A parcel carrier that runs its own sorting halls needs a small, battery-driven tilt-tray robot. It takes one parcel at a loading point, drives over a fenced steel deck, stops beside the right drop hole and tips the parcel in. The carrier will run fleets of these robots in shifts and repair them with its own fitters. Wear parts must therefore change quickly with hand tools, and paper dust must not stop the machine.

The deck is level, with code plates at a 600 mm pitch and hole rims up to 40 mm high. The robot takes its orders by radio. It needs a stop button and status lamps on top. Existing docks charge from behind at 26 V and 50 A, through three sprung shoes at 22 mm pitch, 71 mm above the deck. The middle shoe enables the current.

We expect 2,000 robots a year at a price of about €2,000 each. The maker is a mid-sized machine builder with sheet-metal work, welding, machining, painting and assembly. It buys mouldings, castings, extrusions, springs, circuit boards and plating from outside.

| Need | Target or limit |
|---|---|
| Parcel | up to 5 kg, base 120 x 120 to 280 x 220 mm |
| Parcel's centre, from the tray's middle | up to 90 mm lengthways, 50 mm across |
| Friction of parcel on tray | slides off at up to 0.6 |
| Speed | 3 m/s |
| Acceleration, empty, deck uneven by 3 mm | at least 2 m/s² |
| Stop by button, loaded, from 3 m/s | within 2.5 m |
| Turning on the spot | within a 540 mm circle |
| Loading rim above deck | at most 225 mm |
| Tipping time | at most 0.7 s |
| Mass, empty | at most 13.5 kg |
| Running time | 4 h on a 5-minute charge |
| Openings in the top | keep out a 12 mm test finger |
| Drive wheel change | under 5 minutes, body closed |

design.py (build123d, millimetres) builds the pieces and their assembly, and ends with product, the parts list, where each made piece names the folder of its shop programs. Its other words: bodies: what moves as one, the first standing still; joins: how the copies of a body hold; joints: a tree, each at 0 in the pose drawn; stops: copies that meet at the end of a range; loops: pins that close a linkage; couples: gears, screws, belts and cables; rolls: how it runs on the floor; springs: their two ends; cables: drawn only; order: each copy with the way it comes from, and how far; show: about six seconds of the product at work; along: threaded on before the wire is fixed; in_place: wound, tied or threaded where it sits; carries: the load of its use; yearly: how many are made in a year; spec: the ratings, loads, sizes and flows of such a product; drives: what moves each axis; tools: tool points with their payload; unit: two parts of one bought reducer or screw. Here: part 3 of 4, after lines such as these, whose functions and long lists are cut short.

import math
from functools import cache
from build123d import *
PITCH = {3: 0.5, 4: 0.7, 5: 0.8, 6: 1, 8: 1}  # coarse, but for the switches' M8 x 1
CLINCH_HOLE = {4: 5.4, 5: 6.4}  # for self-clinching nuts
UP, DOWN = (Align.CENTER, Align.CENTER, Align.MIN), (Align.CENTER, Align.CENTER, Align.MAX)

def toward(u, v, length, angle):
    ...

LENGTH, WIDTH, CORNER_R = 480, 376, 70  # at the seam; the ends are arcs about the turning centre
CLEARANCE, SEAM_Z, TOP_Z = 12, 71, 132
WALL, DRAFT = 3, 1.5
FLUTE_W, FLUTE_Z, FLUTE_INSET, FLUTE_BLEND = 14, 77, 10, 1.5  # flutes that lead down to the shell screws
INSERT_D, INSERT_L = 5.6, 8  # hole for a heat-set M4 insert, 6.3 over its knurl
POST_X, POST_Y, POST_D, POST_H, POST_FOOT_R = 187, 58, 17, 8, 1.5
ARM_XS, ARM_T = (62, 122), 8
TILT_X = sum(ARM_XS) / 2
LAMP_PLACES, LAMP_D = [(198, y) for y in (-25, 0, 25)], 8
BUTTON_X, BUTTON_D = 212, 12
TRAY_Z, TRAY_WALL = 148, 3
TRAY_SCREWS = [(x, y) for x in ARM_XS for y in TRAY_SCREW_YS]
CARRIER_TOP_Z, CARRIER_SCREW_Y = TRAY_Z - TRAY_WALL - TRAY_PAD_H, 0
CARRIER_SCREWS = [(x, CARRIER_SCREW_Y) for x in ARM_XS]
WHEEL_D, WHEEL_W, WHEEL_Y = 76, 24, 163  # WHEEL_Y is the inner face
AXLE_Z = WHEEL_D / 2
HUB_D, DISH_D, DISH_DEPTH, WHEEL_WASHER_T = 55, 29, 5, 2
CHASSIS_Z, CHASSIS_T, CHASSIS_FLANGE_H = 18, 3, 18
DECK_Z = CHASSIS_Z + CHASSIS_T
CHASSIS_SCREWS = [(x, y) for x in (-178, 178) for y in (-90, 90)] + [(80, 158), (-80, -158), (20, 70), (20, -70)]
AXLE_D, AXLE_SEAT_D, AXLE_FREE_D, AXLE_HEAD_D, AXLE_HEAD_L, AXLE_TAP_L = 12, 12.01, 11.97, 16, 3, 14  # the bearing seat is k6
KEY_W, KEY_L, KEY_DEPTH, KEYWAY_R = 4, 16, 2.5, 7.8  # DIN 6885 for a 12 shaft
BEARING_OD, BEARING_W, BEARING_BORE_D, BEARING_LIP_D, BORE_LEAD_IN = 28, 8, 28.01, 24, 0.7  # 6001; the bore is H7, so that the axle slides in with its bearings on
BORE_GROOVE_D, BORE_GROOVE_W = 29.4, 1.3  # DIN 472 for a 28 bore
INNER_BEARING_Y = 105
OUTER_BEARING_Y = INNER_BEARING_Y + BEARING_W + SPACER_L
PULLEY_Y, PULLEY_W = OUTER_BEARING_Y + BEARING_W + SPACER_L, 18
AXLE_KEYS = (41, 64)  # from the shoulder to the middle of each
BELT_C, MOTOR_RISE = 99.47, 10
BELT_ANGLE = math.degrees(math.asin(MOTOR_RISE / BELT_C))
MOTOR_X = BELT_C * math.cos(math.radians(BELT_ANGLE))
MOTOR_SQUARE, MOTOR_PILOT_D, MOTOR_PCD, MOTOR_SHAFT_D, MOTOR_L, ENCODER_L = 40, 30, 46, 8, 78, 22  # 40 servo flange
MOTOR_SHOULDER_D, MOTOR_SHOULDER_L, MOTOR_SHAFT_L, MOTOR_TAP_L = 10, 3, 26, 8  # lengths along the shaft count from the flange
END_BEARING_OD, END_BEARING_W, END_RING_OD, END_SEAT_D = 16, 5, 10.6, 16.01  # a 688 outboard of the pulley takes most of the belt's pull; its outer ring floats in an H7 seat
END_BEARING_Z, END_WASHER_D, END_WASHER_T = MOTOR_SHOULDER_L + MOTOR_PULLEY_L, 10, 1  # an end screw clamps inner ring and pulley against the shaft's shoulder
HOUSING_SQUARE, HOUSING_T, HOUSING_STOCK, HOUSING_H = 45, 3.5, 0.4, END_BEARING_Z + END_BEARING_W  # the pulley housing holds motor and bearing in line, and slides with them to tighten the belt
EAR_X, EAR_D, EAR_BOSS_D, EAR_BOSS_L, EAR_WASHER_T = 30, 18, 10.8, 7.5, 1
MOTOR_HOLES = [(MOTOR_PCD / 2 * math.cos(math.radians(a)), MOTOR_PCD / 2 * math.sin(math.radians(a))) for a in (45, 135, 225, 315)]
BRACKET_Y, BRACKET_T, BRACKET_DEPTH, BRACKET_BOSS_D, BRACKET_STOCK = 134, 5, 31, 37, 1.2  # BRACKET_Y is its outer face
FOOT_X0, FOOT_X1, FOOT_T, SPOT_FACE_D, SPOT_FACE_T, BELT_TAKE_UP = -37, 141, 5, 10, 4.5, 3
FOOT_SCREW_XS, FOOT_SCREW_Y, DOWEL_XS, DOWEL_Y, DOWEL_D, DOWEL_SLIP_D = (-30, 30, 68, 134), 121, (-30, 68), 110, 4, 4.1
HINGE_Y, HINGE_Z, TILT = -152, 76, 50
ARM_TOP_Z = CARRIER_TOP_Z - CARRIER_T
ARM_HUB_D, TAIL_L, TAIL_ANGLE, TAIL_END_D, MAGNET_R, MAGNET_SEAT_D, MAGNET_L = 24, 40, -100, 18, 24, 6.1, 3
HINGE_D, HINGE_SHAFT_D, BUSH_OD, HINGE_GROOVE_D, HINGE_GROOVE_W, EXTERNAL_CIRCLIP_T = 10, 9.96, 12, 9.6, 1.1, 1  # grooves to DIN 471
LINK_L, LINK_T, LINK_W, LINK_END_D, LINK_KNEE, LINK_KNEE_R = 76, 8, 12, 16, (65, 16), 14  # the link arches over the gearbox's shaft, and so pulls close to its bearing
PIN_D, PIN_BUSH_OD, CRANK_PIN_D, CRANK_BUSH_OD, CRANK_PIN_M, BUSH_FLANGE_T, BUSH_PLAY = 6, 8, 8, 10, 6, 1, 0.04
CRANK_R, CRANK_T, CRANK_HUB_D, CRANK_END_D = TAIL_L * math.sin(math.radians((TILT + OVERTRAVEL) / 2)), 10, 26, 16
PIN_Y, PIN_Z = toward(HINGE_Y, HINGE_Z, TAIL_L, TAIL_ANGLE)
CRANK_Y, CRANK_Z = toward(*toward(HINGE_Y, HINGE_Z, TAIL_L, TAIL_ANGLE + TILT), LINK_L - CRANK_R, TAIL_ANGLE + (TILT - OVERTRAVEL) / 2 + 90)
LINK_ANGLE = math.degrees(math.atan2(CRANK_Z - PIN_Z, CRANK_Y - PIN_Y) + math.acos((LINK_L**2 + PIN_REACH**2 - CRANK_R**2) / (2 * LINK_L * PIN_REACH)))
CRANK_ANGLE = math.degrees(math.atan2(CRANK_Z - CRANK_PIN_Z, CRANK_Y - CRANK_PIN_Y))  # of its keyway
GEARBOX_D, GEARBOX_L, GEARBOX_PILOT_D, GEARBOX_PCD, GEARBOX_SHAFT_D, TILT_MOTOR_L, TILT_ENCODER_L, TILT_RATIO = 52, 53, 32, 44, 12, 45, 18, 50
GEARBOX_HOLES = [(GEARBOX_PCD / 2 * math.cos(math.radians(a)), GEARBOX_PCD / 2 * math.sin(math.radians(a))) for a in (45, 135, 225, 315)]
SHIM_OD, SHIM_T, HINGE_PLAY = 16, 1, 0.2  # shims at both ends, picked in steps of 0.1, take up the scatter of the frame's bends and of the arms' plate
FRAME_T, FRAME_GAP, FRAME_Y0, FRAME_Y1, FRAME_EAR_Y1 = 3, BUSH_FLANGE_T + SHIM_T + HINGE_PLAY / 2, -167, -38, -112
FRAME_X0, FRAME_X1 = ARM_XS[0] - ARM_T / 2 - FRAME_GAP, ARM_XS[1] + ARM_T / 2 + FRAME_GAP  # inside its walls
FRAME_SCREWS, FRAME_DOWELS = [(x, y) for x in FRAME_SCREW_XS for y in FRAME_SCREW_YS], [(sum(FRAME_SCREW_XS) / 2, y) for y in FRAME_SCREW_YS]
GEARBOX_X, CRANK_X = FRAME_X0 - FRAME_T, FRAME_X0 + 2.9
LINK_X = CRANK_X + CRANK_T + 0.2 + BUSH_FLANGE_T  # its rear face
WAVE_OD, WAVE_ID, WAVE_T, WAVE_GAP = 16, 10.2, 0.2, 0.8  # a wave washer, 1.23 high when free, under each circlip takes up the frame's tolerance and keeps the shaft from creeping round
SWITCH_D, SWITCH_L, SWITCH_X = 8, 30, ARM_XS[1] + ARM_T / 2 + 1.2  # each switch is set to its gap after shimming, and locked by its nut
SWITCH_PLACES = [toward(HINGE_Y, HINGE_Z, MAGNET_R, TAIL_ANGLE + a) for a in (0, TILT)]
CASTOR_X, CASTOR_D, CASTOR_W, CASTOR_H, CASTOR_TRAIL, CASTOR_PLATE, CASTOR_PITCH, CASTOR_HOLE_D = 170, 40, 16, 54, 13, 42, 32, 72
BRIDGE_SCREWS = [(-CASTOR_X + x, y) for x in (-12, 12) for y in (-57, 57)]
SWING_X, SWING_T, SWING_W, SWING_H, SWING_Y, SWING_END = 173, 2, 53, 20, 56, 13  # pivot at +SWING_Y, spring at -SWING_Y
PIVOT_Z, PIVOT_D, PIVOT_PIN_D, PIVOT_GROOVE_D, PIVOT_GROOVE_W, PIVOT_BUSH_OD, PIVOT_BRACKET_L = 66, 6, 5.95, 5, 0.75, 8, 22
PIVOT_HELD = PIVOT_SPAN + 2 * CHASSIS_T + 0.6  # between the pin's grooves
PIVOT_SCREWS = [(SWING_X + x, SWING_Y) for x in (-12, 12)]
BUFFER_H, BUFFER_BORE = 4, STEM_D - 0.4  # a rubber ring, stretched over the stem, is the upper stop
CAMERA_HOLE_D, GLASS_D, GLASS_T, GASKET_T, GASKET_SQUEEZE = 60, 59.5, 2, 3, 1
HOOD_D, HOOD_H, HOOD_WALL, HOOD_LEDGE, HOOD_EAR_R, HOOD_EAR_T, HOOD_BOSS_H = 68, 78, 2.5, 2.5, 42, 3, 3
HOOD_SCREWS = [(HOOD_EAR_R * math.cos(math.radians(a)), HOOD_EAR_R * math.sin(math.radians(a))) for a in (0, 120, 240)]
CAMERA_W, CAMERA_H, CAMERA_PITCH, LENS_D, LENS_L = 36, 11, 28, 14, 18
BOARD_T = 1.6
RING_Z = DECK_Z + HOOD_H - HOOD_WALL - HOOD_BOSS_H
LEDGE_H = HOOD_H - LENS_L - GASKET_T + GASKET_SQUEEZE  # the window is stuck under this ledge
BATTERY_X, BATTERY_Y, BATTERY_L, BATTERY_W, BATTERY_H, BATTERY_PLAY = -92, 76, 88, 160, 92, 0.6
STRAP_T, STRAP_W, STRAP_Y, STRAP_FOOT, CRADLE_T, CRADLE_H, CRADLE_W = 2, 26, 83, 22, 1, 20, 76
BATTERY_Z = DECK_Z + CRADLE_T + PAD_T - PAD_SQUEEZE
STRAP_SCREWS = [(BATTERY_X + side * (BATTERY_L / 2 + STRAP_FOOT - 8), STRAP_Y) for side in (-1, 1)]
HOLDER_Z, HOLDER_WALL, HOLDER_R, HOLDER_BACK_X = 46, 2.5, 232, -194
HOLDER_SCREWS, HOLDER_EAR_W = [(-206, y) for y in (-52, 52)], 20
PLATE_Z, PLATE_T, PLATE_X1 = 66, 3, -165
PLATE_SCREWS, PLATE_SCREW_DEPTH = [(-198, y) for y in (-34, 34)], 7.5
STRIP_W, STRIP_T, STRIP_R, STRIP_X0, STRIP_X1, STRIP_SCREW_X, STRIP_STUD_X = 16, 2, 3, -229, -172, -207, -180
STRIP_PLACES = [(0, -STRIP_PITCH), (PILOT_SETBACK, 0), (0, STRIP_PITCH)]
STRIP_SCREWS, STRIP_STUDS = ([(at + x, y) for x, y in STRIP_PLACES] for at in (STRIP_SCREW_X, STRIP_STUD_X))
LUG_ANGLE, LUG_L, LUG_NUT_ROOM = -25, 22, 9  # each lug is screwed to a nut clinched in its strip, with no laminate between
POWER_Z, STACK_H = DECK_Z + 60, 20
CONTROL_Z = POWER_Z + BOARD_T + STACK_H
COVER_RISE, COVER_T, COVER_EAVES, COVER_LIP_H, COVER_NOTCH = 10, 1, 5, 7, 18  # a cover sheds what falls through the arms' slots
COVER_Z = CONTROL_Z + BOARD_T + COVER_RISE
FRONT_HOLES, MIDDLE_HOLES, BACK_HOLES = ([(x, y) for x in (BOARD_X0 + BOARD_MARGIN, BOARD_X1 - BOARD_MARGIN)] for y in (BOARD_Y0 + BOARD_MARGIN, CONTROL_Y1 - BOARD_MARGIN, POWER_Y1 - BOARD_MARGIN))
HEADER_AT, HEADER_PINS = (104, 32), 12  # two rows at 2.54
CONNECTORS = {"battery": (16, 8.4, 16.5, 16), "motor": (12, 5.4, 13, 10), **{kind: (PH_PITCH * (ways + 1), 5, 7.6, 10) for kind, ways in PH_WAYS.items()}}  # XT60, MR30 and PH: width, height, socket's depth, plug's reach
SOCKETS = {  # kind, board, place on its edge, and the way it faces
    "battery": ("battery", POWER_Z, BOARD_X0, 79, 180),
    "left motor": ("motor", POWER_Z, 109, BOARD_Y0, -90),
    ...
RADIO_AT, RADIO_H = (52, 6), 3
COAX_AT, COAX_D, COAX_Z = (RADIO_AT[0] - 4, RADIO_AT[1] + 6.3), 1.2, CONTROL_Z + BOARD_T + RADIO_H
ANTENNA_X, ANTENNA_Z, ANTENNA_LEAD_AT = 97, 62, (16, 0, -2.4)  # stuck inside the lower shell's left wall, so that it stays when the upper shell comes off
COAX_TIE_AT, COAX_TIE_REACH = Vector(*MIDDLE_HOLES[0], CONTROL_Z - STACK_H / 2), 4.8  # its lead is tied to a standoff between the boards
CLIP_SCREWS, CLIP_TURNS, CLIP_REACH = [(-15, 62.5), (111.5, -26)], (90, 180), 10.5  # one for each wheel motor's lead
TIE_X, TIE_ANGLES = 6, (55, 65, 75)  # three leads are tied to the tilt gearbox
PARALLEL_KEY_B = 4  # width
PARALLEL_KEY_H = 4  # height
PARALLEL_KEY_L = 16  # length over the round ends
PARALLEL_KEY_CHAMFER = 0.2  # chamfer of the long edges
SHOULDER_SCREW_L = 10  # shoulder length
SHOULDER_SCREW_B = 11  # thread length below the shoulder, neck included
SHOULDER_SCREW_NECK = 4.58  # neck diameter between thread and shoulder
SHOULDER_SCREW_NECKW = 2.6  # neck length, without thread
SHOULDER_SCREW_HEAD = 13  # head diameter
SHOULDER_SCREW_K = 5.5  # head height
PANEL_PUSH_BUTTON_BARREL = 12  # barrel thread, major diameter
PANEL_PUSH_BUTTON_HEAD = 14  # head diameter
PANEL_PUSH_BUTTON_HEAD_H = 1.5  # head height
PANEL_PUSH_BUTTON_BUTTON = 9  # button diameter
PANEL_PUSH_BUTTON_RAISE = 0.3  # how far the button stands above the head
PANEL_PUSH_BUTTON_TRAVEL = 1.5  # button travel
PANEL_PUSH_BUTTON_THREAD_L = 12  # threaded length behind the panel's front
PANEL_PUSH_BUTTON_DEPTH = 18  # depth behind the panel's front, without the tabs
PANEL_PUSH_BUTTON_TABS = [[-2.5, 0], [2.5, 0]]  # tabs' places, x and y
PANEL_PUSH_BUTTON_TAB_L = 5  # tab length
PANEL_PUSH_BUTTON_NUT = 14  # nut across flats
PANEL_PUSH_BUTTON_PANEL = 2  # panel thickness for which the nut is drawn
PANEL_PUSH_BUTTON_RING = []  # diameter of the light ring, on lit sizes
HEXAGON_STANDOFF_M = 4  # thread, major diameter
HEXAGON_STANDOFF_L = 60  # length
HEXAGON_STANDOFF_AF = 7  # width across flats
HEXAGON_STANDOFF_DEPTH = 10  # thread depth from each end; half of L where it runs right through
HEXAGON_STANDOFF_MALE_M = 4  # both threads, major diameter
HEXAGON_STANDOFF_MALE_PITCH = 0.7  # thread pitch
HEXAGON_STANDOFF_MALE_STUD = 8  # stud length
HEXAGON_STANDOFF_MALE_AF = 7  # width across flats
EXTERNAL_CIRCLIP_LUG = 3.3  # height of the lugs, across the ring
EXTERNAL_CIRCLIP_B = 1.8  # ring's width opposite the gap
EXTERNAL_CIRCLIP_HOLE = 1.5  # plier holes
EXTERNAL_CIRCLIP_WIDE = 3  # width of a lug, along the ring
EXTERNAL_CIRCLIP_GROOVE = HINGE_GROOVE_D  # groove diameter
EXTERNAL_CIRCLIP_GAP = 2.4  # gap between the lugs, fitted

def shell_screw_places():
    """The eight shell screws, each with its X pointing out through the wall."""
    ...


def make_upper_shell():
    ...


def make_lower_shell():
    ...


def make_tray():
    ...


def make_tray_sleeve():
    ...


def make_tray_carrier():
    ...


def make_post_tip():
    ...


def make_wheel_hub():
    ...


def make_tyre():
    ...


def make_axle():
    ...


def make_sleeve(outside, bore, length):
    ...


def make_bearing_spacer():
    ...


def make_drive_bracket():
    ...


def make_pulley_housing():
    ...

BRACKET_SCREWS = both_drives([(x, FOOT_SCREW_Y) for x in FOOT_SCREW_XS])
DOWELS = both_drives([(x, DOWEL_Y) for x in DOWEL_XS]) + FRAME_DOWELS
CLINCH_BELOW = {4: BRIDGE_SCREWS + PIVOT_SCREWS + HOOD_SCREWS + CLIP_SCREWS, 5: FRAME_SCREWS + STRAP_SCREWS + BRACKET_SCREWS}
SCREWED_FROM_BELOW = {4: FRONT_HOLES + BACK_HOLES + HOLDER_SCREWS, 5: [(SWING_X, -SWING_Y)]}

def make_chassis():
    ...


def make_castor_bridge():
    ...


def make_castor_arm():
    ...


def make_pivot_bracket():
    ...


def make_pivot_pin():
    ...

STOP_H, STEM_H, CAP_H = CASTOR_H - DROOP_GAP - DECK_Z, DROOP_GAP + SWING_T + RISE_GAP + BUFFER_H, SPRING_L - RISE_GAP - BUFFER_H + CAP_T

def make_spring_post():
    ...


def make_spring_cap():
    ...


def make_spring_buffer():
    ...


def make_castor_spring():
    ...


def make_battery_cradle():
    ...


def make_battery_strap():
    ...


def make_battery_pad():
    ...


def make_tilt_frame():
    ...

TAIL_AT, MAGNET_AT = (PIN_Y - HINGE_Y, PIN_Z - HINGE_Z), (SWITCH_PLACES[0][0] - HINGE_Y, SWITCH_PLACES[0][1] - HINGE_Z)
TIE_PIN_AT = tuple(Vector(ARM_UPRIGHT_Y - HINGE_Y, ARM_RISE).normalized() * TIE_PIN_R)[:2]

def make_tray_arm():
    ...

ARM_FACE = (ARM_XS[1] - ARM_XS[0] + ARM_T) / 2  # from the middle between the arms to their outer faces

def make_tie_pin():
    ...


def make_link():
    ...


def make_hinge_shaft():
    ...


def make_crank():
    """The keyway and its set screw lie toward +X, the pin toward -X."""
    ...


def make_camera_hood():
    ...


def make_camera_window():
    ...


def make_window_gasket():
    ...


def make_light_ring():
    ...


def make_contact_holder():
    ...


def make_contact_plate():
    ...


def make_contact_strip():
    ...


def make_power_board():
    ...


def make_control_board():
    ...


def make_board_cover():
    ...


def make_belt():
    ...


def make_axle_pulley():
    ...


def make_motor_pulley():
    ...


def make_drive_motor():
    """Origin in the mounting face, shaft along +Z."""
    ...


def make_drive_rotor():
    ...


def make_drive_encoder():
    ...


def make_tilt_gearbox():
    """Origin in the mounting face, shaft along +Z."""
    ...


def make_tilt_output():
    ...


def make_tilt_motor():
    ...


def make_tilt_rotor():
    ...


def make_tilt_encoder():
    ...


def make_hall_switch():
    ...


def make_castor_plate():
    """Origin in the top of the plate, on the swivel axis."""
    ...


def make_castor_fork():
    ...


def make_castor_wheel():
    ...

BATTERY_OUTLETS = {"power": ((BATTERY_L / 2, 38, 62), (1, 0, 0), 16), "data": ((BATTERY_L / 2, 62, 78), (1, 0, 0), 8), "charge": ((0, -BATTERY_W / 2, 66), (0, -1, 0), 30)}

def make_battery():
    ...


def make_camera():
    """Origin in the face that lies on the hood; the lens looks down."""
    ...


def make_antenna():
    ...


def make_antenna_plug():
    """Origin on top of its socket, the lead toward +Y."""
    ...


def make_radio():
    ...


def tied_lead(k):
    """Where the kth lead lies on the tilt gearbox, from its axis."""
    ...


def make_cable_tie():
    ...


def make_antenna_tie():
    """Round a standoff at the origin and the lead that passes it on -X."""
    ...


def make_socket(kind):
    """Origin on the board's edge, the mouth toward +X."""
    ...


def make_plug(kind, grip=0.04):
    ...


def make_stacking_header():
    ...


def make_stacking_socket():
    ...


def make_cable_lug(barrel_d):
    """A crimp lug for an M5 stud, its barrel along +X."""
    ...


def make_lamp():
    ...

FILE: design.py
def make_lamp_lens():
    with BuildPart() as lens:
        with Locations((0, 0, -2)):
            Cylinder(3, 4.5, align=UP)
        fillet(lens.edges().group_by(Axis.Z)[-1], 1)
    return lens.part


def make_cable_clip():
    """Origin under the screw; the cable runs along Y through the loop."""
    with BuildPart() as clip:
        with BuildSketch(Plane.XZ):
            with Locations((-CLIP_REACH, 4)):
                Circle(4)
            with Locations((5, 0)):
                Rectangle(CLIP_REACH + 5, 2.4, align=(Align.MAX, Align.MIN))
            with Locations((-CLIP_REACH, 4)):
                Circle(2.8, mode=Mode.SUBTRACT)
        extrude(amount=5, both=True)
        Hole(4.4 / 2)
    return clip.part


# Standard parts


def turned_with_socket(section, key, top, depth):
    with BuildPart() as screw:
        with BuildSketch(Plane.XZ):
            Polygon(*section, align=None)
        revolve(axis=Axis.Z)
        with BuildSketch(Plane.XY.offset(top)):
            RegularPolygon(key / 2, 6, major_radius=False)
        extrude(amount=-depth, mode=Mode.SUBTRACT)
    return screw.part


def shank(d, length):
    return [(0, -length), (0.38 * d, -length), (d / 2, 0.12 * d - length)]


def make_cap_screw(d, length):
    head, key = {3: (5.5, 2.5), 4: (7, 3), 5: (8.5, 4), 6: (10, 5)}[d]
    return turned_with_socket(shank(d, length) + [(d / 2, 0), (head / 2, 0), (head / 2, 0.9 * d), (0.45 * head, d), (0, d)], key, d, 0.55 * d)


def make_button_screw(d, length):
    head, high, key = 1.9 * d, 0.55 * d, {3: 2, 4: 2.5, 5: 3}[d]
    return turned_with_socket(shank(d, length) + [(d / 2, 0), (head / 2, 0), (head / 2, 0.15 * high), (0.45 * head, 0.4 * high), (0.35 * head, 0.75 * high), (0.2 * head, high), (0, high)], key, high, 0.6 * high)


def make_countersunk_screw(d, length):
    return turned_with_socket(shank(d, length) + [(d / 2, -0.62 * d), (1.12 * d, 0), (0, 0)], 0.6 * d, 0, 0.44 * d)


def make_set_screw(d, length):
    return turned_with_socket(shank(d, length) + [(d / 2, 0), (0, 0)], d / 2, 0, 0.39 * length)


def make_tapping_screw(d, length):
    with BuildPart() as screw:
        with BuildSketch(Plane.XZ):
            Polygon((0, -length), (0.3, -length), (d / 2, 0.8 * d - length), (d / 2, 0), (0.95 * d, 0), (0.95 * d, 1.2), (0.62 * d, 2.4), (0, 2.4), align=None)
        revolve(axis=Axis.Z)
        with Locations((0, 0, 2.4)), PolarLocations(0, 2, angular_range=180):
            Box(3, 0.7, 1.3, align=DOWN, mode=Mode.SUBTRACT)
    return screw.part


def make_hexagon(d, flats, height, tapped=None):
    """A nut, or a standoff that is tapped so deep from each end."""
    with BuildPart() as nut:
        with BuildSketch():
            RegularPolygon(flats / 2, 6, major_radius=False)
        extrude(amount=height)
        with Locations(Pos(0, 0, height), Rot(180, 0, 0)):
            Hole(d / 2, tapped or height)
    return nut.part


def make_clinch_nut(d):
    with BuildPart() as nut:
        Cylinder({4: 7.9, 5: 8.7}[d] / 2, 2, align=UP)
        Cylinder(CLINCH_HOLE[d] / 2, 0.9, align=DOWN)
        Hole(d / 2)
    return nut.part


def make_insert():
    with BuildPart() as insert:
        Cylinder(INSERT_D / 2, INSERT_L, align=DOWN)  # its knurl, which melts into the boss, is left off
        Hole(4 / 2)
    return insert.part


def make_pin(d, length, lead, align=UP):
    with BuildPart() as pin:
        Cylinder(d / 2, length, align=align)
        chamfer(pin.edges().filter_by(GeomType.CIRCLE), lead)
    return pin.part


def make_bush(bore, outside, length, flange_d):
    """Origin under the flange."""
    with BuildPart() as bush:
        Cylinder(outside / 2, length - BUSH_FLANGE_T, align=DOWN)
        chamfer(bush.edges().sort_by(Axis.Z)[0], 0.5)
        Cylinder(flange_d / 2, BUSH_FLANGE_T, align=UP)
        Hole(bore / 2)
    return bush.part


def make_wave_washer():
    wave = (WAVE_GAP - WAVE_T) / 2
    rims = [Edge.make_spline([(*toward(0, 0, d / 2, angle), wave + wave * math.cos(math.radians(3 * angle))) for angle in range(0, 360, 10)], periodic=True) for d in (WAVE_ID, WAVE_OD)]
    with BuildPart() as washer:
        extrude(Face.make_surface_from_curves(*rims), amount=WAVE_T, dir=(0, 0, 1))
    return washer.part


def make_shoulder_screw():
    """Origin in the shoulder's seat."""
    neck, top = SHOULDER_SCREW_NECK / 2, SHOULDER_SCREW_L + SHOULDER_SCREW_K
    return turned_with_socket(shank(CRANK_PIN_M, SHOULDER_SCREW_B) + [(CRANK_PIN_M / 2, -SHOULDER_SCREW_NECKW), (neck, -SHOULDER_SCREW_NECKW), (neck, 0), (CRANK_PIN_D / 2, 0), (CRANK_PIN_D / 2, SHOULDER_SCREW_L),
                                                                      (SHOULDER_SCREW_HEAD / 2, SHOULDER_SCREW_L), (SHOULDER_SCREW_HEAD / 2, top - 0.5), (SHOULDER_SCREW_HEAD / 2 - 0.5, top), (0, top)], 4, top, 3.3)


def make_external_circlip_ring():
    inner = EXTERNAL_CIRCLIP_GROOVE / 2  # it sits on the groove's floor
    across = EXTERNAL_CIRCLIP_GAP / 2 + EXTERNAL_CIRCLIP_WIDE / 2  # from the middle to a plier hole
    with BuildPart() as ring:
        with BuildSketch() as flat:
            with Locations((0, 0.2 * EXTERNAL_CIRCLIP_B)):
                Circle(inner + 0.8 * EXTERNAL_CIRCLIP_B)  # off centre: the ring thins towards its lugs
            with Locations((-across, -0.6 * inner), (across, -0.6 * inner)):
                Rectangle(EXTERNAL_CIRCLIP_WIDE, inner + EXTERNAL_CIRCLIP_LUG, align=(Align.CENTER, Align.MAX))
            Circle(inner + EXTERNAL_CIRCLIP_LUG, mode=Mode.INTERSECT)
            Circle(inner, mode=Mode.SUBTRACT)
            Rectangle(EXTERNAL_CIRCLIP_GAP, inner + 2 * EXTERNAL_CIRCLIP_LUG, align=(Align.CENTER, Align.MAX), mode=Mode.SUBTRACT)
            fillet(flat.vertices(), 0.15 * EXTERNAL_CIRCLIP_B)
            down = math.sqrt((inner + EXTERNAL_CIRCLIP_LUG - EXTERNAL_CIRCLIP_HOLE) ** 2 - across**2)
            with Locations((-across, -down), (across, -down)):
                Circle(EXTERNAL_CIRCLIP_HOLE / 2, mode=Mode.SUBTRACT)  # for the pliers
        extrude(amount=EXTERNAL_CIRCLIP_T)
    return ring.part


def make_bore_circlip():
    with BuildPart() as ring:
        with BuildSketch():
            Circle(BORE_GROOVE_D / 2)
            with Locations((0, -0.6)):
                Circle(BORE_GROOVE_D / 2 - 2.3, mode=Mode.SUBTRACT)
            with Locations((0, -11)), GridLocations(9.4, 0, 2, 1):
                Circle(2.1)
                Circle(1, mode=Mode.SUBTRACT)
            Rectangle(5.4, 20, align=(Align.CENTER, Align.MAX), mode=Mode.SUBTRACT)
        extrude(amount=1.2)
    return ring.part


def make_e_clip():
    with BuildPart() as clip:
        with BuildSketch():
            Circle(5.5)
            Circle(PIVOT_GROOVE_D / 2, mode=Mode.SUBTRACT)
            Polygon((0, -2.05), (6, -2.05), (6, 2.05), (0, 2.05), align=None, mode=Mode.SUBTRACT)
        extrude(amount=0.7)
    return clip.part

def make_parallel_key_key():
    with BuildPart() as key:
        with BuildSketch():
            SlotOverall(PARALLEL_KEY_L, PARALLEL_KEY_B)
        extrude(amount=PARALLEL_KEY_H)
        chamfer(key.faces().sort_by(Axis.Z)[0].edges() + key.faces().sort_by(Axis.Z)[-1].edges(), PARALLEL_KEY_CHAMFER)
    return key.part


def make_panel_push_button_body():
    with BuildPart() as body:
        with Locations((0, 0, PANEL_PUSH_BUTTON_HEAD_H / 2)):
            Cylinder(PANEL_PUSH_BUTTON_HEAD / 2, PANEL_PUSH_BUTTON_HEAD_H)
        chamfer(body.edges().sort_by(Axis.Z)[-1], 0.8)
        with Locations((0, 0, -PANEL_PUSH_BUTTON_THREAD_L / 2)):
            Cylinder(PANEL_PUSH_BUTTON_BARREL / 2, PANEL_PUSH_BUTTON_THREAD_L)
        with Locations((0, 0, -PANEL_PUSH_BUTTON_DEPTH / 2)):
            Cylinder(PANEL_PUSH_BUTTON_BARREL / 2 - 1, PANEL_PUSH_BUTTON_DEPTH)  # plastic switch block
        with Locations(*[(x, y, -PANEL_PUSH_BUTTON_DEPTH - PANEL_PUSH_BUTTON_TAB_L / 2) for x, y in PANEL_PUSH_BUTTON_TABS]):
            Box(0.5, 2.2 if PANEL_PUSH_BUTTON_BARREL < 14 else 2.8, PANEL_PUSH_BUTTON_TAB_L)
        with Locations(*[Location((x, y, -PANEL_PUSH_BUTTON_DEPTH - PANEL_PUSH_BUTTON_TAB_L + 2), (0, 90, 0)) for x, y in PANEL_PUSH_BUTTON_TABS]):
            Cylinder(0.6, 1, mode=Mode.SUBTRACT)
        for ring in PANEL_PUSH_BUTTON_RING:  # light ring round the button
            with Locations((0, 0, PANEL_PUSH_BUTTON_HEAD_H)):
                Cylinder(ring / 2, 0.5, mode=Mode.SUBTRACT)
        with Locations((0, 0, PANEL_PUSH_BUTTON_HEAD_H - 2.6 - PANEL_PUSH_BUTTON_TRAVEL)):
            Cylinder(PANEL_PUSH_BUTTON_BUTTON / 2 + 0.1, 9, align=(Align.CENTER, Align.CENTER, Align.MIN), mode=Mode.SUBTRACT)
    return body.part


def make_panel_push_button_button():
    with BuildPart() as button:
        with Locations((0, 0, PANEL_PUSH_BUTTON_HEAD_H - 2.5)):
            Cylinder(PANEL_PUSH_BUTTON_BUTTON / 2, 2.5 + PANEL_PUSH_BUTTON_RAISE, align=(Align.CENTER, Align.CENTER, Align.MIN))
        fillet(button.edges().sort_by(Axis.Z)[-1], 0.25)
    return button.part


def make_panel_push_button_nut():
    with BuildPart() as nut:
        with BuildSketch(Plane.XY.offset(-PANEL_PUSH_BUTTON_PANEL)):
            RegularPolygon(PANEL_PUSH_BUTTON_NUT / 2, 6, major_radius=False)
            Circle(PANEL_PUSH_BUTTON_BARREL / 2 + 0.04, mode=Mode.SUBTRACT)
        extrude(amount=-3)
    return nut.part


def make_hexagon_standoff_standoff():
    up = (Align.CENTER, Align.CENTER, Align.MIN)
    with BuildPart() as standoff:
        Cylinder(0.59 * HEXAGON_STANDOFF_AF, HEXAGON_STANDOFF_L, align=up)
        chamfer(standoff.edges().filter_by(GeomType.CIRCLE), 0.08 * HEXAGON_STANDOFF_AF)  # turned ends, which cut the hexagon's corners
        with BuildSketch():
            RegularPolygon(HEXAGON_STANDOFF_AF / 2, 6, major_radius=False, rotation=30)
        extrude(amount=HEXAGON_STANDOFF_L, mode=Mode.INTERSECT)
        with Locations((0, 0, 0), (0, 0, HEXAGON_STANDOFF_L - HEXAGON_STANDOFF_DEPTH)):
            Cylinder(HEXAGON_STANDOFF_M / 2, HEXAGON_STANDOFF_DEPTH, align=up, mode=Mode.SUBTRACT)  # threads, at their major diameter
    return standoff.part


def make_hexagon_standoff_male_standoff(length, depth):
    up, down = (Align.CENTER, Align.CENTER, Align.MIN), (Align.CENTER, Align.CENTER, Align.MAX)
    with BuildPart() as standoff:
        Cylinder(0.59 * HEXAGON_STANDOFF_MALE_AF, length, align=up)
        chamfer(standoff.edges().filter_by(GeomType.CIRCLE), 0.08 * HEXAGON_STANDOFF_MALE_AF)  # turned ends, which cut the hexagon's corners
        with BuildSketch():
            RegularPolygon(HEXAGON_STANDOFF_MALE_AF / 2, 6, major_radius=False, rotation=30)
        extrude(amount=length, mode=Mode.INTERSECT)
        with Locations((0, 0, length)):
            Cylinder(HEXAGON_STANDOFF_MALE_M / 2, depth, align=down, mode=Mode.SUBTRACT)  # female thread, at its major diameter
        Cylinder(HEXAGON_STANDOFF_MALE_M / 2 - 0.65 * HEXAGON_STANDOFF_MALE_PITCH, 1.5 * HEXAGON_STANDOFF_MALE_PITCH, align=down)  # undercut
        with Locations((0, 0, -1.5 * HEXAGON_STANDOFF_MALE_PITCH)):
            Cylinder(HEXAGON_STANDOFF_MALE_M / 2, HEXAGON_STANDOFF_MALE_STUD - 1.5 * HEXAGON_STANDOFF_MALE_PITCH, align=down)  # stud
        chamfer(standoff.edges().group_by(Axis.Z)[0], 0.6 * HEXAGON_STANDOFF_MALE_PITCH)
    return standoff.part


# Places


def on_axles(y, x=0.0, rise=0.0):
    """The place on the left drive and on the right one, with Z pointing outward."""
    return [Rot(0, 0, turn) * Pos(x, y, AXLE_Z + rise) * Rot(-90, 0, 0) for turn in (0, 180)]


def on_motors(y):
    return on_axles(y, MOTOR_X, MOTOR_RISE)


def across(x, y, z, turn=0.0):
    """A place in the tilt gear, with Z pointing ahead."""
    return Location(Plane((x, y, z), x_dir=(0, 1, 0), z_dir=(1, 0, 0))) * Rot(0, 0, turn)


def above(places, z):
    return [Pos(x, y, z) for x, y in places]


def below(places, z):
    return [Pos(x, y, z) * FLIP for x, y in places]


def sockets(kind):
    return [Pos(x, y, z + BOARD_T) * Rot(0, 0, turn) for of, z, x, y, turn in SOCKETS.values() if of == kind]


FLIP = Rot(180, 0, 0)
MOTOR_Y, BELT_Y = BRACKET_Y, PULLEY_Y + PULLEY_W / 2
BEARING_PLACES = on_axles(INNER_BEARING_Y) + on_axles(OUTER_BEARING_Y)
MOTOR_SCREW_PLACES = [place * Pos(x, y) for place in on_motors(MOTOR_Y + HOUSING_T - 0.12) for x, y in MOTOR_HOLES]
EAR_SCREW_PLACES = [place * Pos(side * EAR_X, 0) for place in on_motors(MOTOR_Y + HOUSING_T) for side in (-1, 1)]
ANTENNA = Pos(ANTENNA_X, WIDTH / 2 - WALL - (SEAM_Z - ANTENNA_Z) * math.tan(math.radians(DRAFT)), ANTENNA_Z) * Rot(-90 - DRAFT, 0, 0)
GEARMOTOR = across(GEARBOX_X, CRANK_Y, CRANK_Z)
CRANK = across(CRANK_X, CRANK_Y, CRANK_Z, CRANK_ANGLE)
LINK = across(LINK_X, PIN_Y, PIN_Z, LINK_ANGLE)
HINGE_ENDS = [across(TILT_X, HINGE_Y, HINGE_Z) * FLIP, across(TILT_X, HINGE_Y, HINGE_Z)]  # from the middle toward each end
PIVOT_ENDS = [across(SWING_X, SWING_Y, PIVOT_Z) * FLIP, across(SWING_X, SWING_Y, PIVOT_Z)]
CASTORS = above([(-CASTOR_X, 0), (SWING_X, 0)], CASTOR_H)
CASTOR_BOLTS = [(middle + x * CASTOR_PITCH / 2, y * CASTOR_PITCH / 2) for middle in (-CASTOR_X, SWING_X) for x in (-1, 1) for y in (-1, 1)]
POSTS = [(x * POST_X, y * POST_Y) for x in (-1, 1) for y in (-1, 1)]
STRIP_TOP = PLATE_Z + PLATE_T + STRIP_T
LUGS = [place * Rot(0, 0, LUG_ANGLE) for place in above(STRIP_STUDS, STRIP_TOP)]

if __name__ == "__main__":
    hub, tyre, axle, spacer, bracket, key = make_wheel_hub(), make_tyre(), make_axle(), make_bearing_spacer(), make_drive_bracket(), make_parallel_key_key()
    inner_ring, outer_ring, bore_circlip = make_sleeve(17.1, AXLE_D, BEARING_W), make_sleeve(BEARING_OD, 17.3, BEARING_W), make_bore_circlip()
    belt, axle_pulley, motor_pulley = make_belt(), make_axle_pulley(), make_motor_pulley()
    motor, rotor, encoder, housing = make_drive_motor(), make_drive_rotor(), make_drive_encoder(), make_pulley_housing()
    end_inner_ring, end_outer_ring = make_sleeve(END_RING_OD, MOTOR_SHAFT_D, END_BEARING_W), make_sleeve(END_BEARING_OD, END_RING_OD + 0.2, END_BEARING_W)
    arm, tray_sleeve, switch, shaft_circlip, wave_washer = make_tray_arm(), make_tray_sleeve(), make_hall_switch(), make_external_circlip_ring(), make_wave_washer()
    hinge_bush, pivot_bush = make_bush(HINGE_D, BUSH_OD, ARM_T + BUSH_FLANGE_T, 18), make_bush(PIVOT_D, PIVOT_BUSH_OD, 4, 12)
    castor_plate, castor_fork, castor_wheel, e_clip = make_castor_plate(), make_castor_fork(), make_castor_wheel(), make_e_clip()
    tip, lamp, lens, strip, lug, insert = make_post_tip(), make_lamp(), make_lamp_lens(), make_contact_strip(), make_cable_lug(8), make_insert()
    m4x6, m4x8, m4x10, m4x12, m5x6, m5x8, m5x10, m5x12 = (make_button_screw(d, length) for d, length in ((4, 6), (4, 8), (4, 10), (4, 12), (5, 6), (5, 8), (5, 10), (5, 12)))
    flange_screw, carrier_screw, tray_screw = (make_countersunk_screw(d, length) for d, length in ((4, 10), (5, 16), (5, 20)))
    m3x8, m3x12, m3x16, tapping_screw = make_cap_screw(3, 8), make_cap_screw(3, 12), make_button_screw(3, 16), make_tapping_screw(2.9, 9.5)
    m3_nut, m4_nut, m4_lock_nut, m8_nut, lamp_nut = (make_hexagon(*sizes) for sizes in ((3, 5.5, 2.4), (4, 7, 3.2), (4, 7, 5), (8, 13, 4), (LAMP_D, 10, 2)))
    end_washer, ear_washer, wheel_washer, shim = (make_sleeve(*sizes) for sizes in ((END_WASHER_D, 3.2, END_WASHER_T), (10, 5.3, EAR_WASHER_T), (15, 5.3, WHEEL_WASHER_T), (SHIM_OD, HINGE_D + 0.1, SHIM_T)))
    m4_clinch, m5_clinch, dowel, cable_clip = make_clinch_nut(4), make_clinch_nut(5), make_pin(DOWEL_D, 8, 0.4), make_cable_clip()
    long_standoff, short_standoff = make_hexagon_standoff_standoff(), make_hexagon(4, 7, HOLDER_Z - DECK_Z, 10)
    stud_standoff, cover_standoff = make_hexagon_standoff_male_standoff(STACK_H, 8), make_hexagon_standoff_male_standoff(COVER_RISE, 6)
    socket, plug = ({kind: make(kind) for kind in CONNECTORS} for make in (make_socket, make_plug))
    assembly = Compound(children=[
        Location() * make_lower_shell(),  # Lower shell-1
        Location() * make_upper_shell(),  # Upper shell-1
        Location() * make_tray(),  # Tray-1
        *[place * tray_sleeve for place in above(TRAY_SCREWS, CARRIER_TOP_Z)],  # Tray sleeve
        Pos(0, 0, ARM_TOP_Z) * make_tray_carrier(),  # Tray carrier-1
        *[place * carrier_screw for place in above(CARRIER_SCREWS, CARRIER_TOP_Z - 0.1)],  # Carrier screw
        *[place * tip for place in above(POSTS, TOP_Z + POST_H)],  # Post tip
        *[Pos(0, 0, FLUTE_Z - WALL) * place * insert for place in shell_screw_places()],  # Shell insert
        *[Pos(0, 0, FLUTE_Z) * place * m4x10 for place in shell_screw_places()],  # Shell screw
        *[place * tray_screw for place in above(TRAY_SCREWS, TRAY_Z - 0.1)],  # Tray screw
        *[place * lamp for place in above(LAMP_PLACES, TOP_Z)],  # Lamp
        *[place * lens for place in above(LAMP_PLACES[::2], TOP_Z)],  # Blue lens
        Pos(*LAMP_PLACES[1], TOP_Z) * lens,  # Red lens-1
        *[place * Rot(0, 0, 30) * lamp_nut for place in below(LAMP_PLACES, TOP_Z - WALL)],  # Lamp nut
        Pos(BUTTON_X, 0, TOP_Z) * make_panel_push_button_body(),  # Stop button-1
        Pos(BUTTON_X, 0, TOP_Z) * make_panel_push_button_button(),  # Stop button cap-1
        Pos(BUTTON_X, 0, TOP_Z - WALL + PANEL_PUSH_BUTTON_PANEL) * Rot(0, 0, 30) * make_panel_push_button_nut(),  # Stop button nut-1
        ANTENNA * make_antenna(),  # Antenna-1

        Pos(0, 0, CHASSIS_Z) * make_chassis(),  # Chassis-1
        *[place * m4_clinch for place in above(CHASSIS_SCREWS, DECK_Z) + below(CLINCH_BELOW[4], CHASSIS_Z)],  # Clinch nut M4
        *[place * m5_clinch for place in below(CLINCH_BELOW[5], CHASSIS_Z)],  # Clinch nut M5
        *[place * m4x8 for place in below(CHASSIS_SCREWS, CHASSIS_Z - WALL)],  # Chassis screw

        *[place * FLIP * bracket for place in on_axles(BRACKET_Y)],  # Drive bracket
        *[place * dowel for place in above(DOWELS, CHASSIS_Z)],  # Dowel
        *[place * m5x10 for place in above(BRACKET_SCREWS, DECK_Z + SPOT_FACE_T)],  # Bracket screw
        *[place * outer_ring for place in BEARING_PLACES],  # Bearing outer ring
        *[place * inner_ring for place in BEARING_PLACES],  # Bearing inner ring
        *[place * Pos(0, 0, BEARING_W) * spacer for place in BEARING_PLACES],  # Bearing spacer
        *[place * bore_circlip for place in on_axles(OUTER_BEARING_Y + BEARING_W)],  # Bore circlip
        *[place * axle for place in on_axles(INNER_BEARING_Y)],  # Axle
        *[place * Pos(AXLE_D / 2 - KEY_DEPTH, 0, z) * Rot(0, 90, 0) * key for z in AXLE_KEYS for place in on_axles(INNER_BEARING_Y)],  # Key
        *[place * axle_pulley for place in on_axles(PULLEY_Y)],  # Axle pulley
        *[place * hub for place in on_axles(WHEEL_Y)],  # Wheel hub
        *[place * tyre for place in on_axles(WHEEL_Y)],  # Tyre
        *[place * wheel_washer for place in on_axles(WHEEL_Y + WHEEL_W - DISH_DEPTH)],  # Wheel washer
        *[place * m5x12 for place in on_axles(WHEEL_Y + WHEEL_W - DISH_DEPTH + WHEEL_WASHER_T)],  # Wheel screw
        *[place * motor for place in on_motors(MOTOR_Y)],  # Drive motor
        *[place * rotor for place in on_motors(MOTOR_Y)],  # Drive rotor
        *[place * encoder for place in on_motors(MOTOR_Y)],  # Drive encoder
        *[place * motor_pulley for place in on_motors(MOTOR_Y + MOTOR_SHOULDER_L)],  # Motor pulley
        *[place * housing for place in on_motors(MOTOR_Y)],  # Pulley housing
        *[place * flange_screw for place in MOTOR_SCREW_PLACES],  # Motor screw
        *[place * end_outer_ring for place in on_motors(MOTOR_Y + END_BEARING_Z)],  # Pulley bearing outer ring
        *[place * end_inner_ring for place in on_motors(MOTOR_Y + END_BEARING_Z)],  # Pulley bearing inner ring
        *[place * end_washer for place in on_motors(MOTOR_Y + HOUSING_H)],  # Pulley washer
        *[place * m3x8 for place in on_motors(MOTOR_Y + HOUSING_H + END_WASHER_T)],  # Pulley screw
        *[place * ear_washer for place in EAR_SCREW_PLACES],  # Housing washer
        *[place * Pos(0, 0, EAR_WASHER_T) * m5x12 for place in EAR_SCREW_PLACES],  # Housing screw
        *[place * Rot(0, 0, -BELT_ANGLE) * belt for place in on_axles(BELT_Y)],  # Belt

        Pos(0, 0, DECK_Z) * make_tilt_frame(),  # Tilt frame-1
        *[place * m5x8 for place in above(FRAME_SCREWS, DECK_Z + FRAME_T)],  # Frame screw
        GEARMOTOR * make_tilt_gearbox(),  # Tilt gearbox-1
        GEARMOTOR * make_tilt_motor(),  # Tilt motor-1
        GEARMOTOR * make_tilt_encoder(),  # Tilt encoder-1
        GEARMOTOR * make_tilt_rotor(),  # Tilt rotor-1
        GEARMOTOR * Rot(0, 0, CRANK_ANGLE) * make_tilt_output(),  # Tilt output-1
        *[GEARMOTOR * Pos(x, y, FRAME_T - 0.12) * flange_screw for x, y in GEARBOX_HOLES],  # Gearbox screw
        across(TIE_X, CRANK_Y, CRANK_Z) * make_cable_tie(),  # Cable tie-1
        CRANK * make_crank(),  # Crank-1
        CRANK * Location((AXLE_D / 2 - KEY_DEPTH + KEY_W + 5, 0, CRANK_T / 2), (0, 90, 0)) * make_set_screw(4, 5),  # Crank set screw-1
        CRANK * Pos(-CRANK_R, 0, CRANK_T) * make_shoulder_screw(),  # Crank pin-1
        LINK * make_link(),  # Link-1
        LINK * Pos(LINK_L, 0) * FLIP * make_bush(CRANK_PIN_D + BUSH_PLAY, CRANK_BUSH_OD, 9.5, 15),  # Crank pin bush-1
        LINK * FLIP * make_bush(PIN_D + BUSH_PLAY, PIN_BUSH_OD, 8, 12),  # Cross pin bush-1
        HINGE_ENDS[1] * Pos(*TAIL_AT, -ARM_FACE) * make_pin(PIN_D, 2 * ARM_FACE, 0.6),  # Cross pin-1
        HINGE_ENDS[1] * Pos(*TIE_PIN_AT) * make_tie_pin(),  # Tie pin-1
        *[across(x - ARM_T / 2, HINGE_Y, HINGE_Z) * arm for x in ARM_XS],  # Tray arm
        across(ARM_XS[1] + ARM_T / 2 - MAGNET_L, *SWITCH_PLACES[0]) * make_pin(6, MAGNET_L, 0.2),  # Magnet-1
        *[place * Pos(0, 0, ARM_FACE) * hinge_bush for place in HINGE_ENDS],  # Hinge bush
        *[place * Pos(0, 0, TILT_X - FRAME_X0 - SHIM_T) * shim for place in HINGE_ENDS],  # Hinge shim
        HINGE_ENDS[1] * make_hinge_shaft(),  # Hinge shaft-1
        *[place * Pos(0, 0, TILT_X - GEARBOX_X) * wave_washer for place in HINGE_ENDS],  # Wave washer
        *[place * Pos(0, 0, TILT_X - GEARBOX_X + WAVE_GAP) * shaft_circlip for place in HINGE_ENDS],  # Hinge circlip
        *[across(SWITCH_X, y, z) * switch for y, z in SWITCH_PLACES],  # Hall switch
        *[across(FRAME_X1 + FRAME_T, y, z) * m8_nut for y, z in SWITCH_PLACES],  # Switch nut

        Pos(-CASTOR_X, 0, DECK_Z) * make_castor_bridge(),  # Castor bridge-1
        *[place * m4x8 for place in above(BRIDGE_SCREWS + PIVOT_SCREWS, DECK_Z + CHASSIS_T)],  # Mount screw
        *[place * castor_plate for place in CASTORS],  # Castor plate
        *[place * castor_fork for place in CASTORS],  # Castor fork
        *[place * Location((-CASTOR_TRAIL, 0, CASTOR_D / 2 - CASTOR_H), (90, 0, 0)) * castor_wheel for place in CASTORS],  # Castor wheel
        *[place * m4x12 for place in above(CASTOR_BOLTS[:4], CASTOR_H + CHASSIS_T) + above(CASTOR_BOLTS[4:], CASTOR_H + SWING_T)],  # Castor screw
        *[place * m4_lock_nut for place in below(CASTOR_BOLTS, CASTOR_H - 2)],  # Castor nut
        Pos(SWING_X, 0, CASTOR_H) * make_castor_arm(),  # Castor arm-1
        Pos(SWING_X, SWING_Y, DECK_Z) * make_pivot_bracket(),  # Pivot bracket-1
        PIVOT_ENDS[1] * make_pivot_pin(),  # Pivot pin-1
        *[place * Pos(0, 0, SWING_W / 2) * pivot_bush for place in PIVOT_ENDS],  # Pivot bush
        *[place * Pos(0, 0, PIVOT_HELD / 2 + 0.02) * e_clip for place in PIVOT_ENDS],  # Pivot clip
        Pos(SWING_X, -SWING_Y, DECK_Z) * make_spring_post(),  # Spring post-1
        Pos(SWING_X, -SWING_Y, CHASSIS_Z) * FLIP * m5x12,  # Post screw-1
        Pos(SWING_X, -SWING_Y, CASTOR_H + SWING_T) * make_castor_spring(),  # Castor spring-1
        Pos(SWING_X, -SWING_Y, DECK_Z + STOP_H + STEM_H - BUFFER_H) * make_spring_buffer(),  # Spring buffer-1
        Pos(SWING_X, -SWING_Y, DECK_Z + STOP_H + STEM_H) * make_spring_cap(),  # Spring cap-1
        Pos(SWING_X, -SWING_Y, DECK_Z + STOP_H + STEM_H + CAP_H) * make_cap_screw(5, 35),  # Cap screw-1

        Pos(0, 0, DECK_Z + LEDGE_H) * make_window_gasket(),  # Window gasket-1
        Pos(0, 0, DECK_Z + LEDGE_H - GLASS_T) * make_camera_window(),  # Camera window-1
        Pos(0, 0, DECK_Z) * make_camera_hood(),  # Camera hood-1
        *[place * m4x8 for place in above(HOOD_SCREWS, DECK_Z + HOOD_EAR_T)],  # Hood screw
        Pos(0, 0, DECK_Z + HOOD_H) * make_camera(),  # Camera-1
        Pos(0, 0, RING_Z) * FLIP * make_light_ring(),  # Light ring-1
        *[place * m3x12 for place in below([(-CAMERA_PITCH / 2, 0), (CAMERA_PITCH / 2, 0)], RING_Z - BOARD_T)],  # Camera screw

        Pos(BATTERY_X, BATTERY_Y, DECK_Z) * make_battery_cradle(),  # Battery cradle-1
        Pos(BATTERY_X, BATTERY_Y, DECK_Z + CRADLE_T) * make_battery_pad(),  # Battery pad-1
        Pos(BATTERY_X, BATTERY_Y, BATTERY_Z) * make_battery(),  # Battery-1
        Pos(BATTERY_X, STRAP_Y, DECK_Z + CRADLE_T) * make_battery_strap(),  # Battery strap-1
        *[place * m5x8 for place in above(STRAP_SCREWS, DECK_Z + CRADLE_T + STRAP_T)],  # Strap screw

        *[place * short_standoff for place in above(HOLDER_SCREWS, DECK_Z)],  # Holder standoff
        Pos(0, 0, HOLDER_Z) * make_contact_holder(),  # Contact holder-1
        *[place * m4x8 for place in above(HOLDER_SCREWS, HOLDER_Z + HOLDER_WALL)],  # Holder screw
        Pos(0, 0, PLATE_Z) * make_contact_plate(),  # Contact plate-1
        *[place * tapping_screw for place in above(PLATE_SCREWS, PLATE_Z + PLATE_T)],  # Plate screw
        *[place * strip for place in above(STRIP_PLACES, PLATE_Z + PLATE_T)],  # Contact strip
        *[place * m3x16 for place in above(STRIP_SCREWS, STRIP_TOP)],  # Strip screw
        *[place * m3_nut for place in below(STRIP_SCREWS, PLATE_Z)],  # Strip nut
        *[place * lug for place in LUGS[::2]],  # Charge lug
        LUGS[1] * make_cable_lug(4),  # Pilot lug-1
        *[place * m5x6 for place in above(STRIP_STUDS, STRIP_TOP + 1.5)],  # Lug screw
        *[place * m5_clinch for place in below(STRIP_STUDS, PLATE_Z + PLATE_T)],  # Lug nut

        *[place * long_standoff for place in above(FRONT_HOLES + BACK_HOLES, DECK_Z)],  # Board standoff
        *[place * m4x8 for place in below(SCREWED_FROM_BELOW[4], CHASSIS_Z)],  # Standoff screw
        Pos(0, 0, POWER_Z) * make_power_board(),  # Power board-1
        *[place * stud_standoff for place in above(FRONT_HOLES + MIDDLE_HOLES, POWER_Z + BOARD_T)],  # Stack standoff
        *[place * m4_nut for place in below(MIDDLE_HOLES, POWER_Z)],  # Stack nut
        Pos(*HEADER_AT, POWER_Z + BOARD_T) * make_stacking_header(),  # Stacking header-1
        Pos(0, 0, CONTROL_Z) * make_control_board(),  # Control board-1
        Pos(*HEADER_AT, CONTROL_Z) * make_stacking_socket(),  # Stacking socket-1
        *[place * m4x8 for place in above(BACK_HOLES, POWER_Z + BOARD_T)],  # Board screw
        *[place * cover_standoff for place in above(FRONT_HOLES + MIDDLE_HOLES, CONTROL_Z + BOARD_T)],  # Cover standoff
        Pos(0, 0, COVER_Z) * make_board_cover(),  # Board cover-1
        *[place * m4x6 for place in above(FRONT_HOLES + MIDDLE_HOLES, COVER_Z + COVER_T)],  # Cover screw
        Pos(*RADIO_AT, CONTROL_Z + BOARD_T) * make_radio(),  # Radio module-1

        Pos(*COAX_AT, COAX_Z) * make_antenna_plug(),  # Antenna plug-1
        Pos(COAX_TIE_AT) * make_antenna_tie(),  # Antenna tie-1
        *[place * socket["battery"] for place in sockets("battery")],  # Battery socket
        *[place * plug["battery"] for place in sockets("battery")],  # Battery plug
        *[place * socket["motor"] for place in sockets("motor")],  # Motor socket
        *[place * plug["motor"] for place in sockets("motor")],  # Motor plug
        *[place * socket["wide"] for place in sockets("wide")],  # Wide socket
        *[place * plug["wide"] for place in sockets("wide")],  # Wide plug
        *[place * socket["medium"] for place in sockets("medium")],  # Medium socket
        *[place * plug["medium"] for place in sockets("medium")],  # Medium plug
        *[place * socket["narrow"] for place in sockets("narrow")],  # Narrow socket
        *[place * plug["narrow"] for place in sockets("narrow")],  # Narrow plug
        *[place * socket["small"] for place in sockets("small")],  # Small socket
        *[place * plug["small"] for place in sockets("small")],  # Small plug
        *[place * Rot(0, 0, turn) * cable_clip for place, turn in zip(above(CLIP_SCREWS, DECK_Z), CLIP_TURNS)],  # Cable clip
        *[place * m4x8 for place in above(CLIP_SCREWS, DECK_Z + 2.4)],  # Clip screw
    ])


def each(name, *numbers):
    return [f"{name}-{n}" for n in numbers]


def upto(name, last, first=1):
    return each(name, *range(first, last + 1))


def made(folder, material, finish, **more):
    return {"folder": folder, "material": material, "finish": finish, **more}


def unit(name, material, finish, grams, **more):
    return {"bought": name, "material": material, "finish": finish, "grams": grams, **more}


def thread(d, start, end, male=False, pitch=None):
    return {"male": male, "d": d, "pitch": pitch or PITCH[d], "from": list(start), "to": list(end)}


def put(copies, way=(0, 0, 1), travel=30):
    return {"put": [copies] if isinstance(copies, str) else copies, "from": list(way), "travel": travel}


def first(*copies):
    return {"put": list(copies)}


def hinge(name, on, at, axis, **more):
    return {"name": name, "type": "hinge", "on": on, "moves": name, "at": list(at), "axis": list(axis), **more}


def lead(d, finish, *corners):
    """A cable along straight runs between the corners, each of which it rounds at a little over three diameters."""
    points = [Vector(*corner) for corner in corners]
    ways = [(b - a).normalized() for a, b in zip(points, points[1:])]
    through = [(points[0], ways[0])]
    for corner, before, after in zip(points[1:-1], ways, ways[1:]):
        reach = 3.15 * d * math.tan(math.radians(before.get_angle(after) / 2))
        through += [(corner - before * reach, before), (corner + after * reach, after)]
    through.append((points[-1], ways[-1]))
    return {"d": d, "finish": finish, "through": [["frame", [round(v, 2) for v in point], [round(v, 3) for v in way]] for point, way in through]}


def into(name, run, side=0.0):
    """The last two corners of a lead: a straight run, and the back of its plug."""
    kind, z, x, y, turn = SOCKETS[name]
    _, height, _, reach = CONNECTORS[kind]
    return [tuple((Pos(x, y, z + BOARD_T) * Rot(0, 0, turn) * Pos(reach + out, side, height / 2)).position) for out in (run, 0)]


def from_battery(name, run, side=0.0):
    point, way, _ = BATTERY_OUTLETS[name]
    start = Vector(BATTERY_X, BATTERY_Y, BATTERY_Z) + Vector(point) + Vector(way) * 4 + Vector(way).cross(Vector(0, 0, 1)) * side
    return [tuple(start), tuple(start + Vector(way) * run)]


def from_motor(k, rise, run):
    return [tuple((on_motors(MOTOR_Y - MOTOR_L - ENCODER_L - out)[k] * Pos(0, -rise)).position) for out in (0, run)]


def into_lug(k, run, barrel_d):
    return [tuple((LUGS[k] * Pos(LUG_L + out, 0, barrel_d / 2)).position) for out in (run, 0)]


def under_tie(k, before, after):
    y, z = tied_lead(k)
    return [(TIE_X + x, CRANK_Y + y, CRANK_Z + z) for x in (-before, after)]


def drive_steps(k, out):
    """Builds the left (1) or right (2) drive aside; out is its outward way along Y."""
    outward, ahead = (0, out, 0), (out, 0, 0)
    return {"group": f"drive {k}", "steps": [
        {"group": f"axle {k}", "steps": [  # the bearings are pressed on by their inner rings
            first(f"Axle-{k}"), put([f"Bearing outer ring-{k}", f"Bearing inner ring-{k}"], outward, 85), put(f"Bearing spacer-{k}", outward, 75), put([f"Bearing outer ring-{k + 2}", f"Bearing inner ring-{k + 2}"], outward, 70)]},
        first(f"Drive bracket-{k}"), put(each("Dowel", 2 * k - 1, 2 * k), (0, 0, -1), 10), put(f"@axle {k}", outward, 40), put(f"Bore circlip-{k}", outward, 60),
        put(f"Bearing spacer-{k + 2}", outward, 60), put(f"Key-{k}", ahead, 10), put(f"Axle pulley-{k}", outward, 50), put(f"Key-{k + 2}", ahead, 10),
        {"group": f"motor {k}", "steps": [
            first(f"Drive motor-{k}", f"Drive rotor-{k}", f"Drive encoder-{k}"), put(f"Motor pulley-{k}", outward), put(f"Pulley housing-{k}", outward), put(upto("Motor screw", 4 * k, 4 * k - 3), outward, 20),
            put([f"Pulley bearing outer ring-{k}", f"Pulley bearing inner ring-{k}"], outward, 10), put(f"Pulley washer-{k}", outward, 10), put(f"Pulley screw-{k}", outward, 15)]},
        put(f"@motor {k}", OVER, 50), put(each("Housing washer", 2 * k - 1, 2 * k), outward, 10), put(each("Housing screw", 2 * k - 1, 2 * k), outward, 20),
        # the belt is endless: it lies in the housing's cup when that goes over the motor's pulley, and slips over the axle's with the housing slid in, which is then drawn back
        {"put": [f"Belt-{k}"], "in_place": "threaded"}]}


def wheel_steps(k, out):
    return [{"group": f"wheel {k}", "steps": [first(f"Wheel hub-{k}"), {"put": [f"Tyre-{k}"], "in_place": "poured"}]},  # the tyre is injection moulded over the hub
            put(f"@wheel {k}", (0, out, 0), 40), put(f"Wheel washer-{k}", (0, out, 0), 10), put(f"Wheel screw-{k}", (0, out, 0), 20)]


def castor_steps(k, mount):
    return [first(mount), put([f"Castor plate-{k}", f"Castor fork-{k}", f"Castor wheel-{k}"], UNDER, 60), put(upto("Castor screw", 4 * k, 4 * k - 3), OVER, 20), put(upto("Castor nut", 4 * k, 4 * k - 3), UNDER, 8)]


def connectors_on(board_z):
    """Name, kind, copy number, x and facing of each connector on one board, from the rear forward."""
    found = []
    for kind in CONNECTORS:
        of_kind = [(name, *socket) for name, socket in SOCKETS.items() if socket[0] == kind]
        found += [(name, kind.capitalize(), n, x, turn) for n, (name, _, z, x, _, turn) in enumerate(of_kind, 1) if z == board_z]
    return sorted(found, key=lambda connector: connector[3])


def socket_steps(board_z):
    return [put(f"{kind} socket-{n}", OVER, 10) for _, kind, n, _, _ in connectors_on(board_z)]


def plug_steps(names):
    """Plugs go straight in; the motors' on the right, and the one under the rear arm, come down between the two arms first."""
    steps = {}
    for name, kind, n, x, turn in connectors_on(POWER_Z) + connectors_on(CONTROL_Z):
        path = [[round(14 * math.cos(math.radians(turn))), round(14 * math.sin(math.radians(turn))), 0]]
        if turn == -90 and (kind == "Motor" or x < ARM_XS[0] + ARM_T):
            path += [[TILT_X - x, 0, 0], [0, 0, 70]]
        steps[name] = {"put": [f"{kind} plug-{n}"], "path": path}
    return [step for name, step in steps.items() if name in names]


def connector_joins(board, board_z):
    return [join for _, kind, n, _, _ in connectors_on(board_z) for join in ([f"{kind} socket-{n}", board, "solder"], [f"{kind} plug-{n}", f"{kind} socket-{n}", "press"])]


OVER, UNDER, AHEAD, BEHIND = (0, 0, 1), (0, 0, -1), (1, 0, 0), (-1, 0, 0)
X_AXIS, Y_AXIS, Z_AXIS = (1, 0, 0), (0, 1, 0), (0, 0, 1)
KEYWAY_WAY = (0, *toward(0, 0, 1, CRANK_ANGLE))
TILT_ENCODER_X = GEARBOX_X - GEARBOX_L - TILT_MOTOR_L  # where it meets its motor
M4_CLINCHES = len(CHASSIS_SCREWS + CLINCH_BELOW[4])
SERVO = "brushless servo motor 24 V 150 W, 0.48 N m at 3000 rpm, 1.43 N m peak, 40 flange, 8 mm shaft with 3 mm key and M3 end thread, 78 N radial load, with 1000-line encoder and Hall sensors"
GEARMOTOR_NAME = "brushless motor 24 V 50 W with planetary gearbox 52 mm, 50:1, 6.4 N m at 60 rpm, 13 N m peak, output on ball bearings for 630 N at 12 mm from the flange, with encoder"
COMPOSITE = "mild steel strip with sintered bronze and PTFE lining"
CASTOR_NAME = "swivel castor, top plate 42 x 42, 40 x 16 polyurethane ball-bearing wheel, 25 kg"
LAMP_NAME, BUTTON_NAME = "panel indicator lamp 8 mm, LED, 5 V DC", "panel push button 12 mm, latching, flush, 2 A, opens when pressed"
# Screws into metal carry a locking patch, and the bearings are 6001-2RS C3 and 688-2RS; the standards' names leave both out
FASTENERS = {
    "ISO7380 M3x16": ["Strip screw"], "ISO7380 M4x6": ["Cover screw"], "ISO7380 M4x8": ["Chassis screw", "Mount screw", "Hood screw", "Holder screw", "Standoff screw", "Board screw", "Clip screw"],
    "ISO7380 M4x10": ["Shell screw"], "ISO7380 M4x12": ["Castor screw"], "ISO7380 M5x6": ["Lug screw"], "ISO7380 M5x8": ["Frame screw", "Strap screw"],
    "ISO7380 M5x10": ["Bracket screw"], "ISO7380 M5x12": ["Wheel screw", "Post screw", "Housing screw"], "TAPPING 2.9x9.5": ["Plate screw"],
    "ISO10642 M4x10": ["Gearbox screw", "Motor screw"], "ISO10642 M5x16": ["Carrier screw"], "ISO10642 M5x20": ["Tray screw"],
    "ISO4762 M3x8": ["Pulley screw"], "ISO4762 M3x12": ["Camera screw"], "ISO4762 M5x35": ["Cap screw"], "ISO4026 M4x5": ["Crank set screw"],
    "ISO4032 M3": ["Strip nut"], "ISO4032 M4": ["Stack nut"], "ISO10511 M4": ["Castor nut"], "ISO4035 M8x1": ["Switch nut"],
    "ISO7089 M5": ["Housing washer"], "DIN6799 5": ["Pivot clip"], "ISO2338 4x8": ["Dowel"],
    "CLINCH M4": ["Clinch nut M4"], "CLINCH M5": ["Clinch nut M5", "Lug nut"], "MAGNET 6x3": ["Magnet"],
    "BEARING 6001": ["Bearing outer ring", "Bearing inner ring"], "BEARING 688": ["Pulley bearing outer ring", "Pulley bearing inner ring"],
}
BRIGHT = ("Wheel screw", "Tray screw", "Strip screw", "Lug screw")

product = {
    "name": "Tilt-tray parcel sorting robot",
    "yearly": 2000,
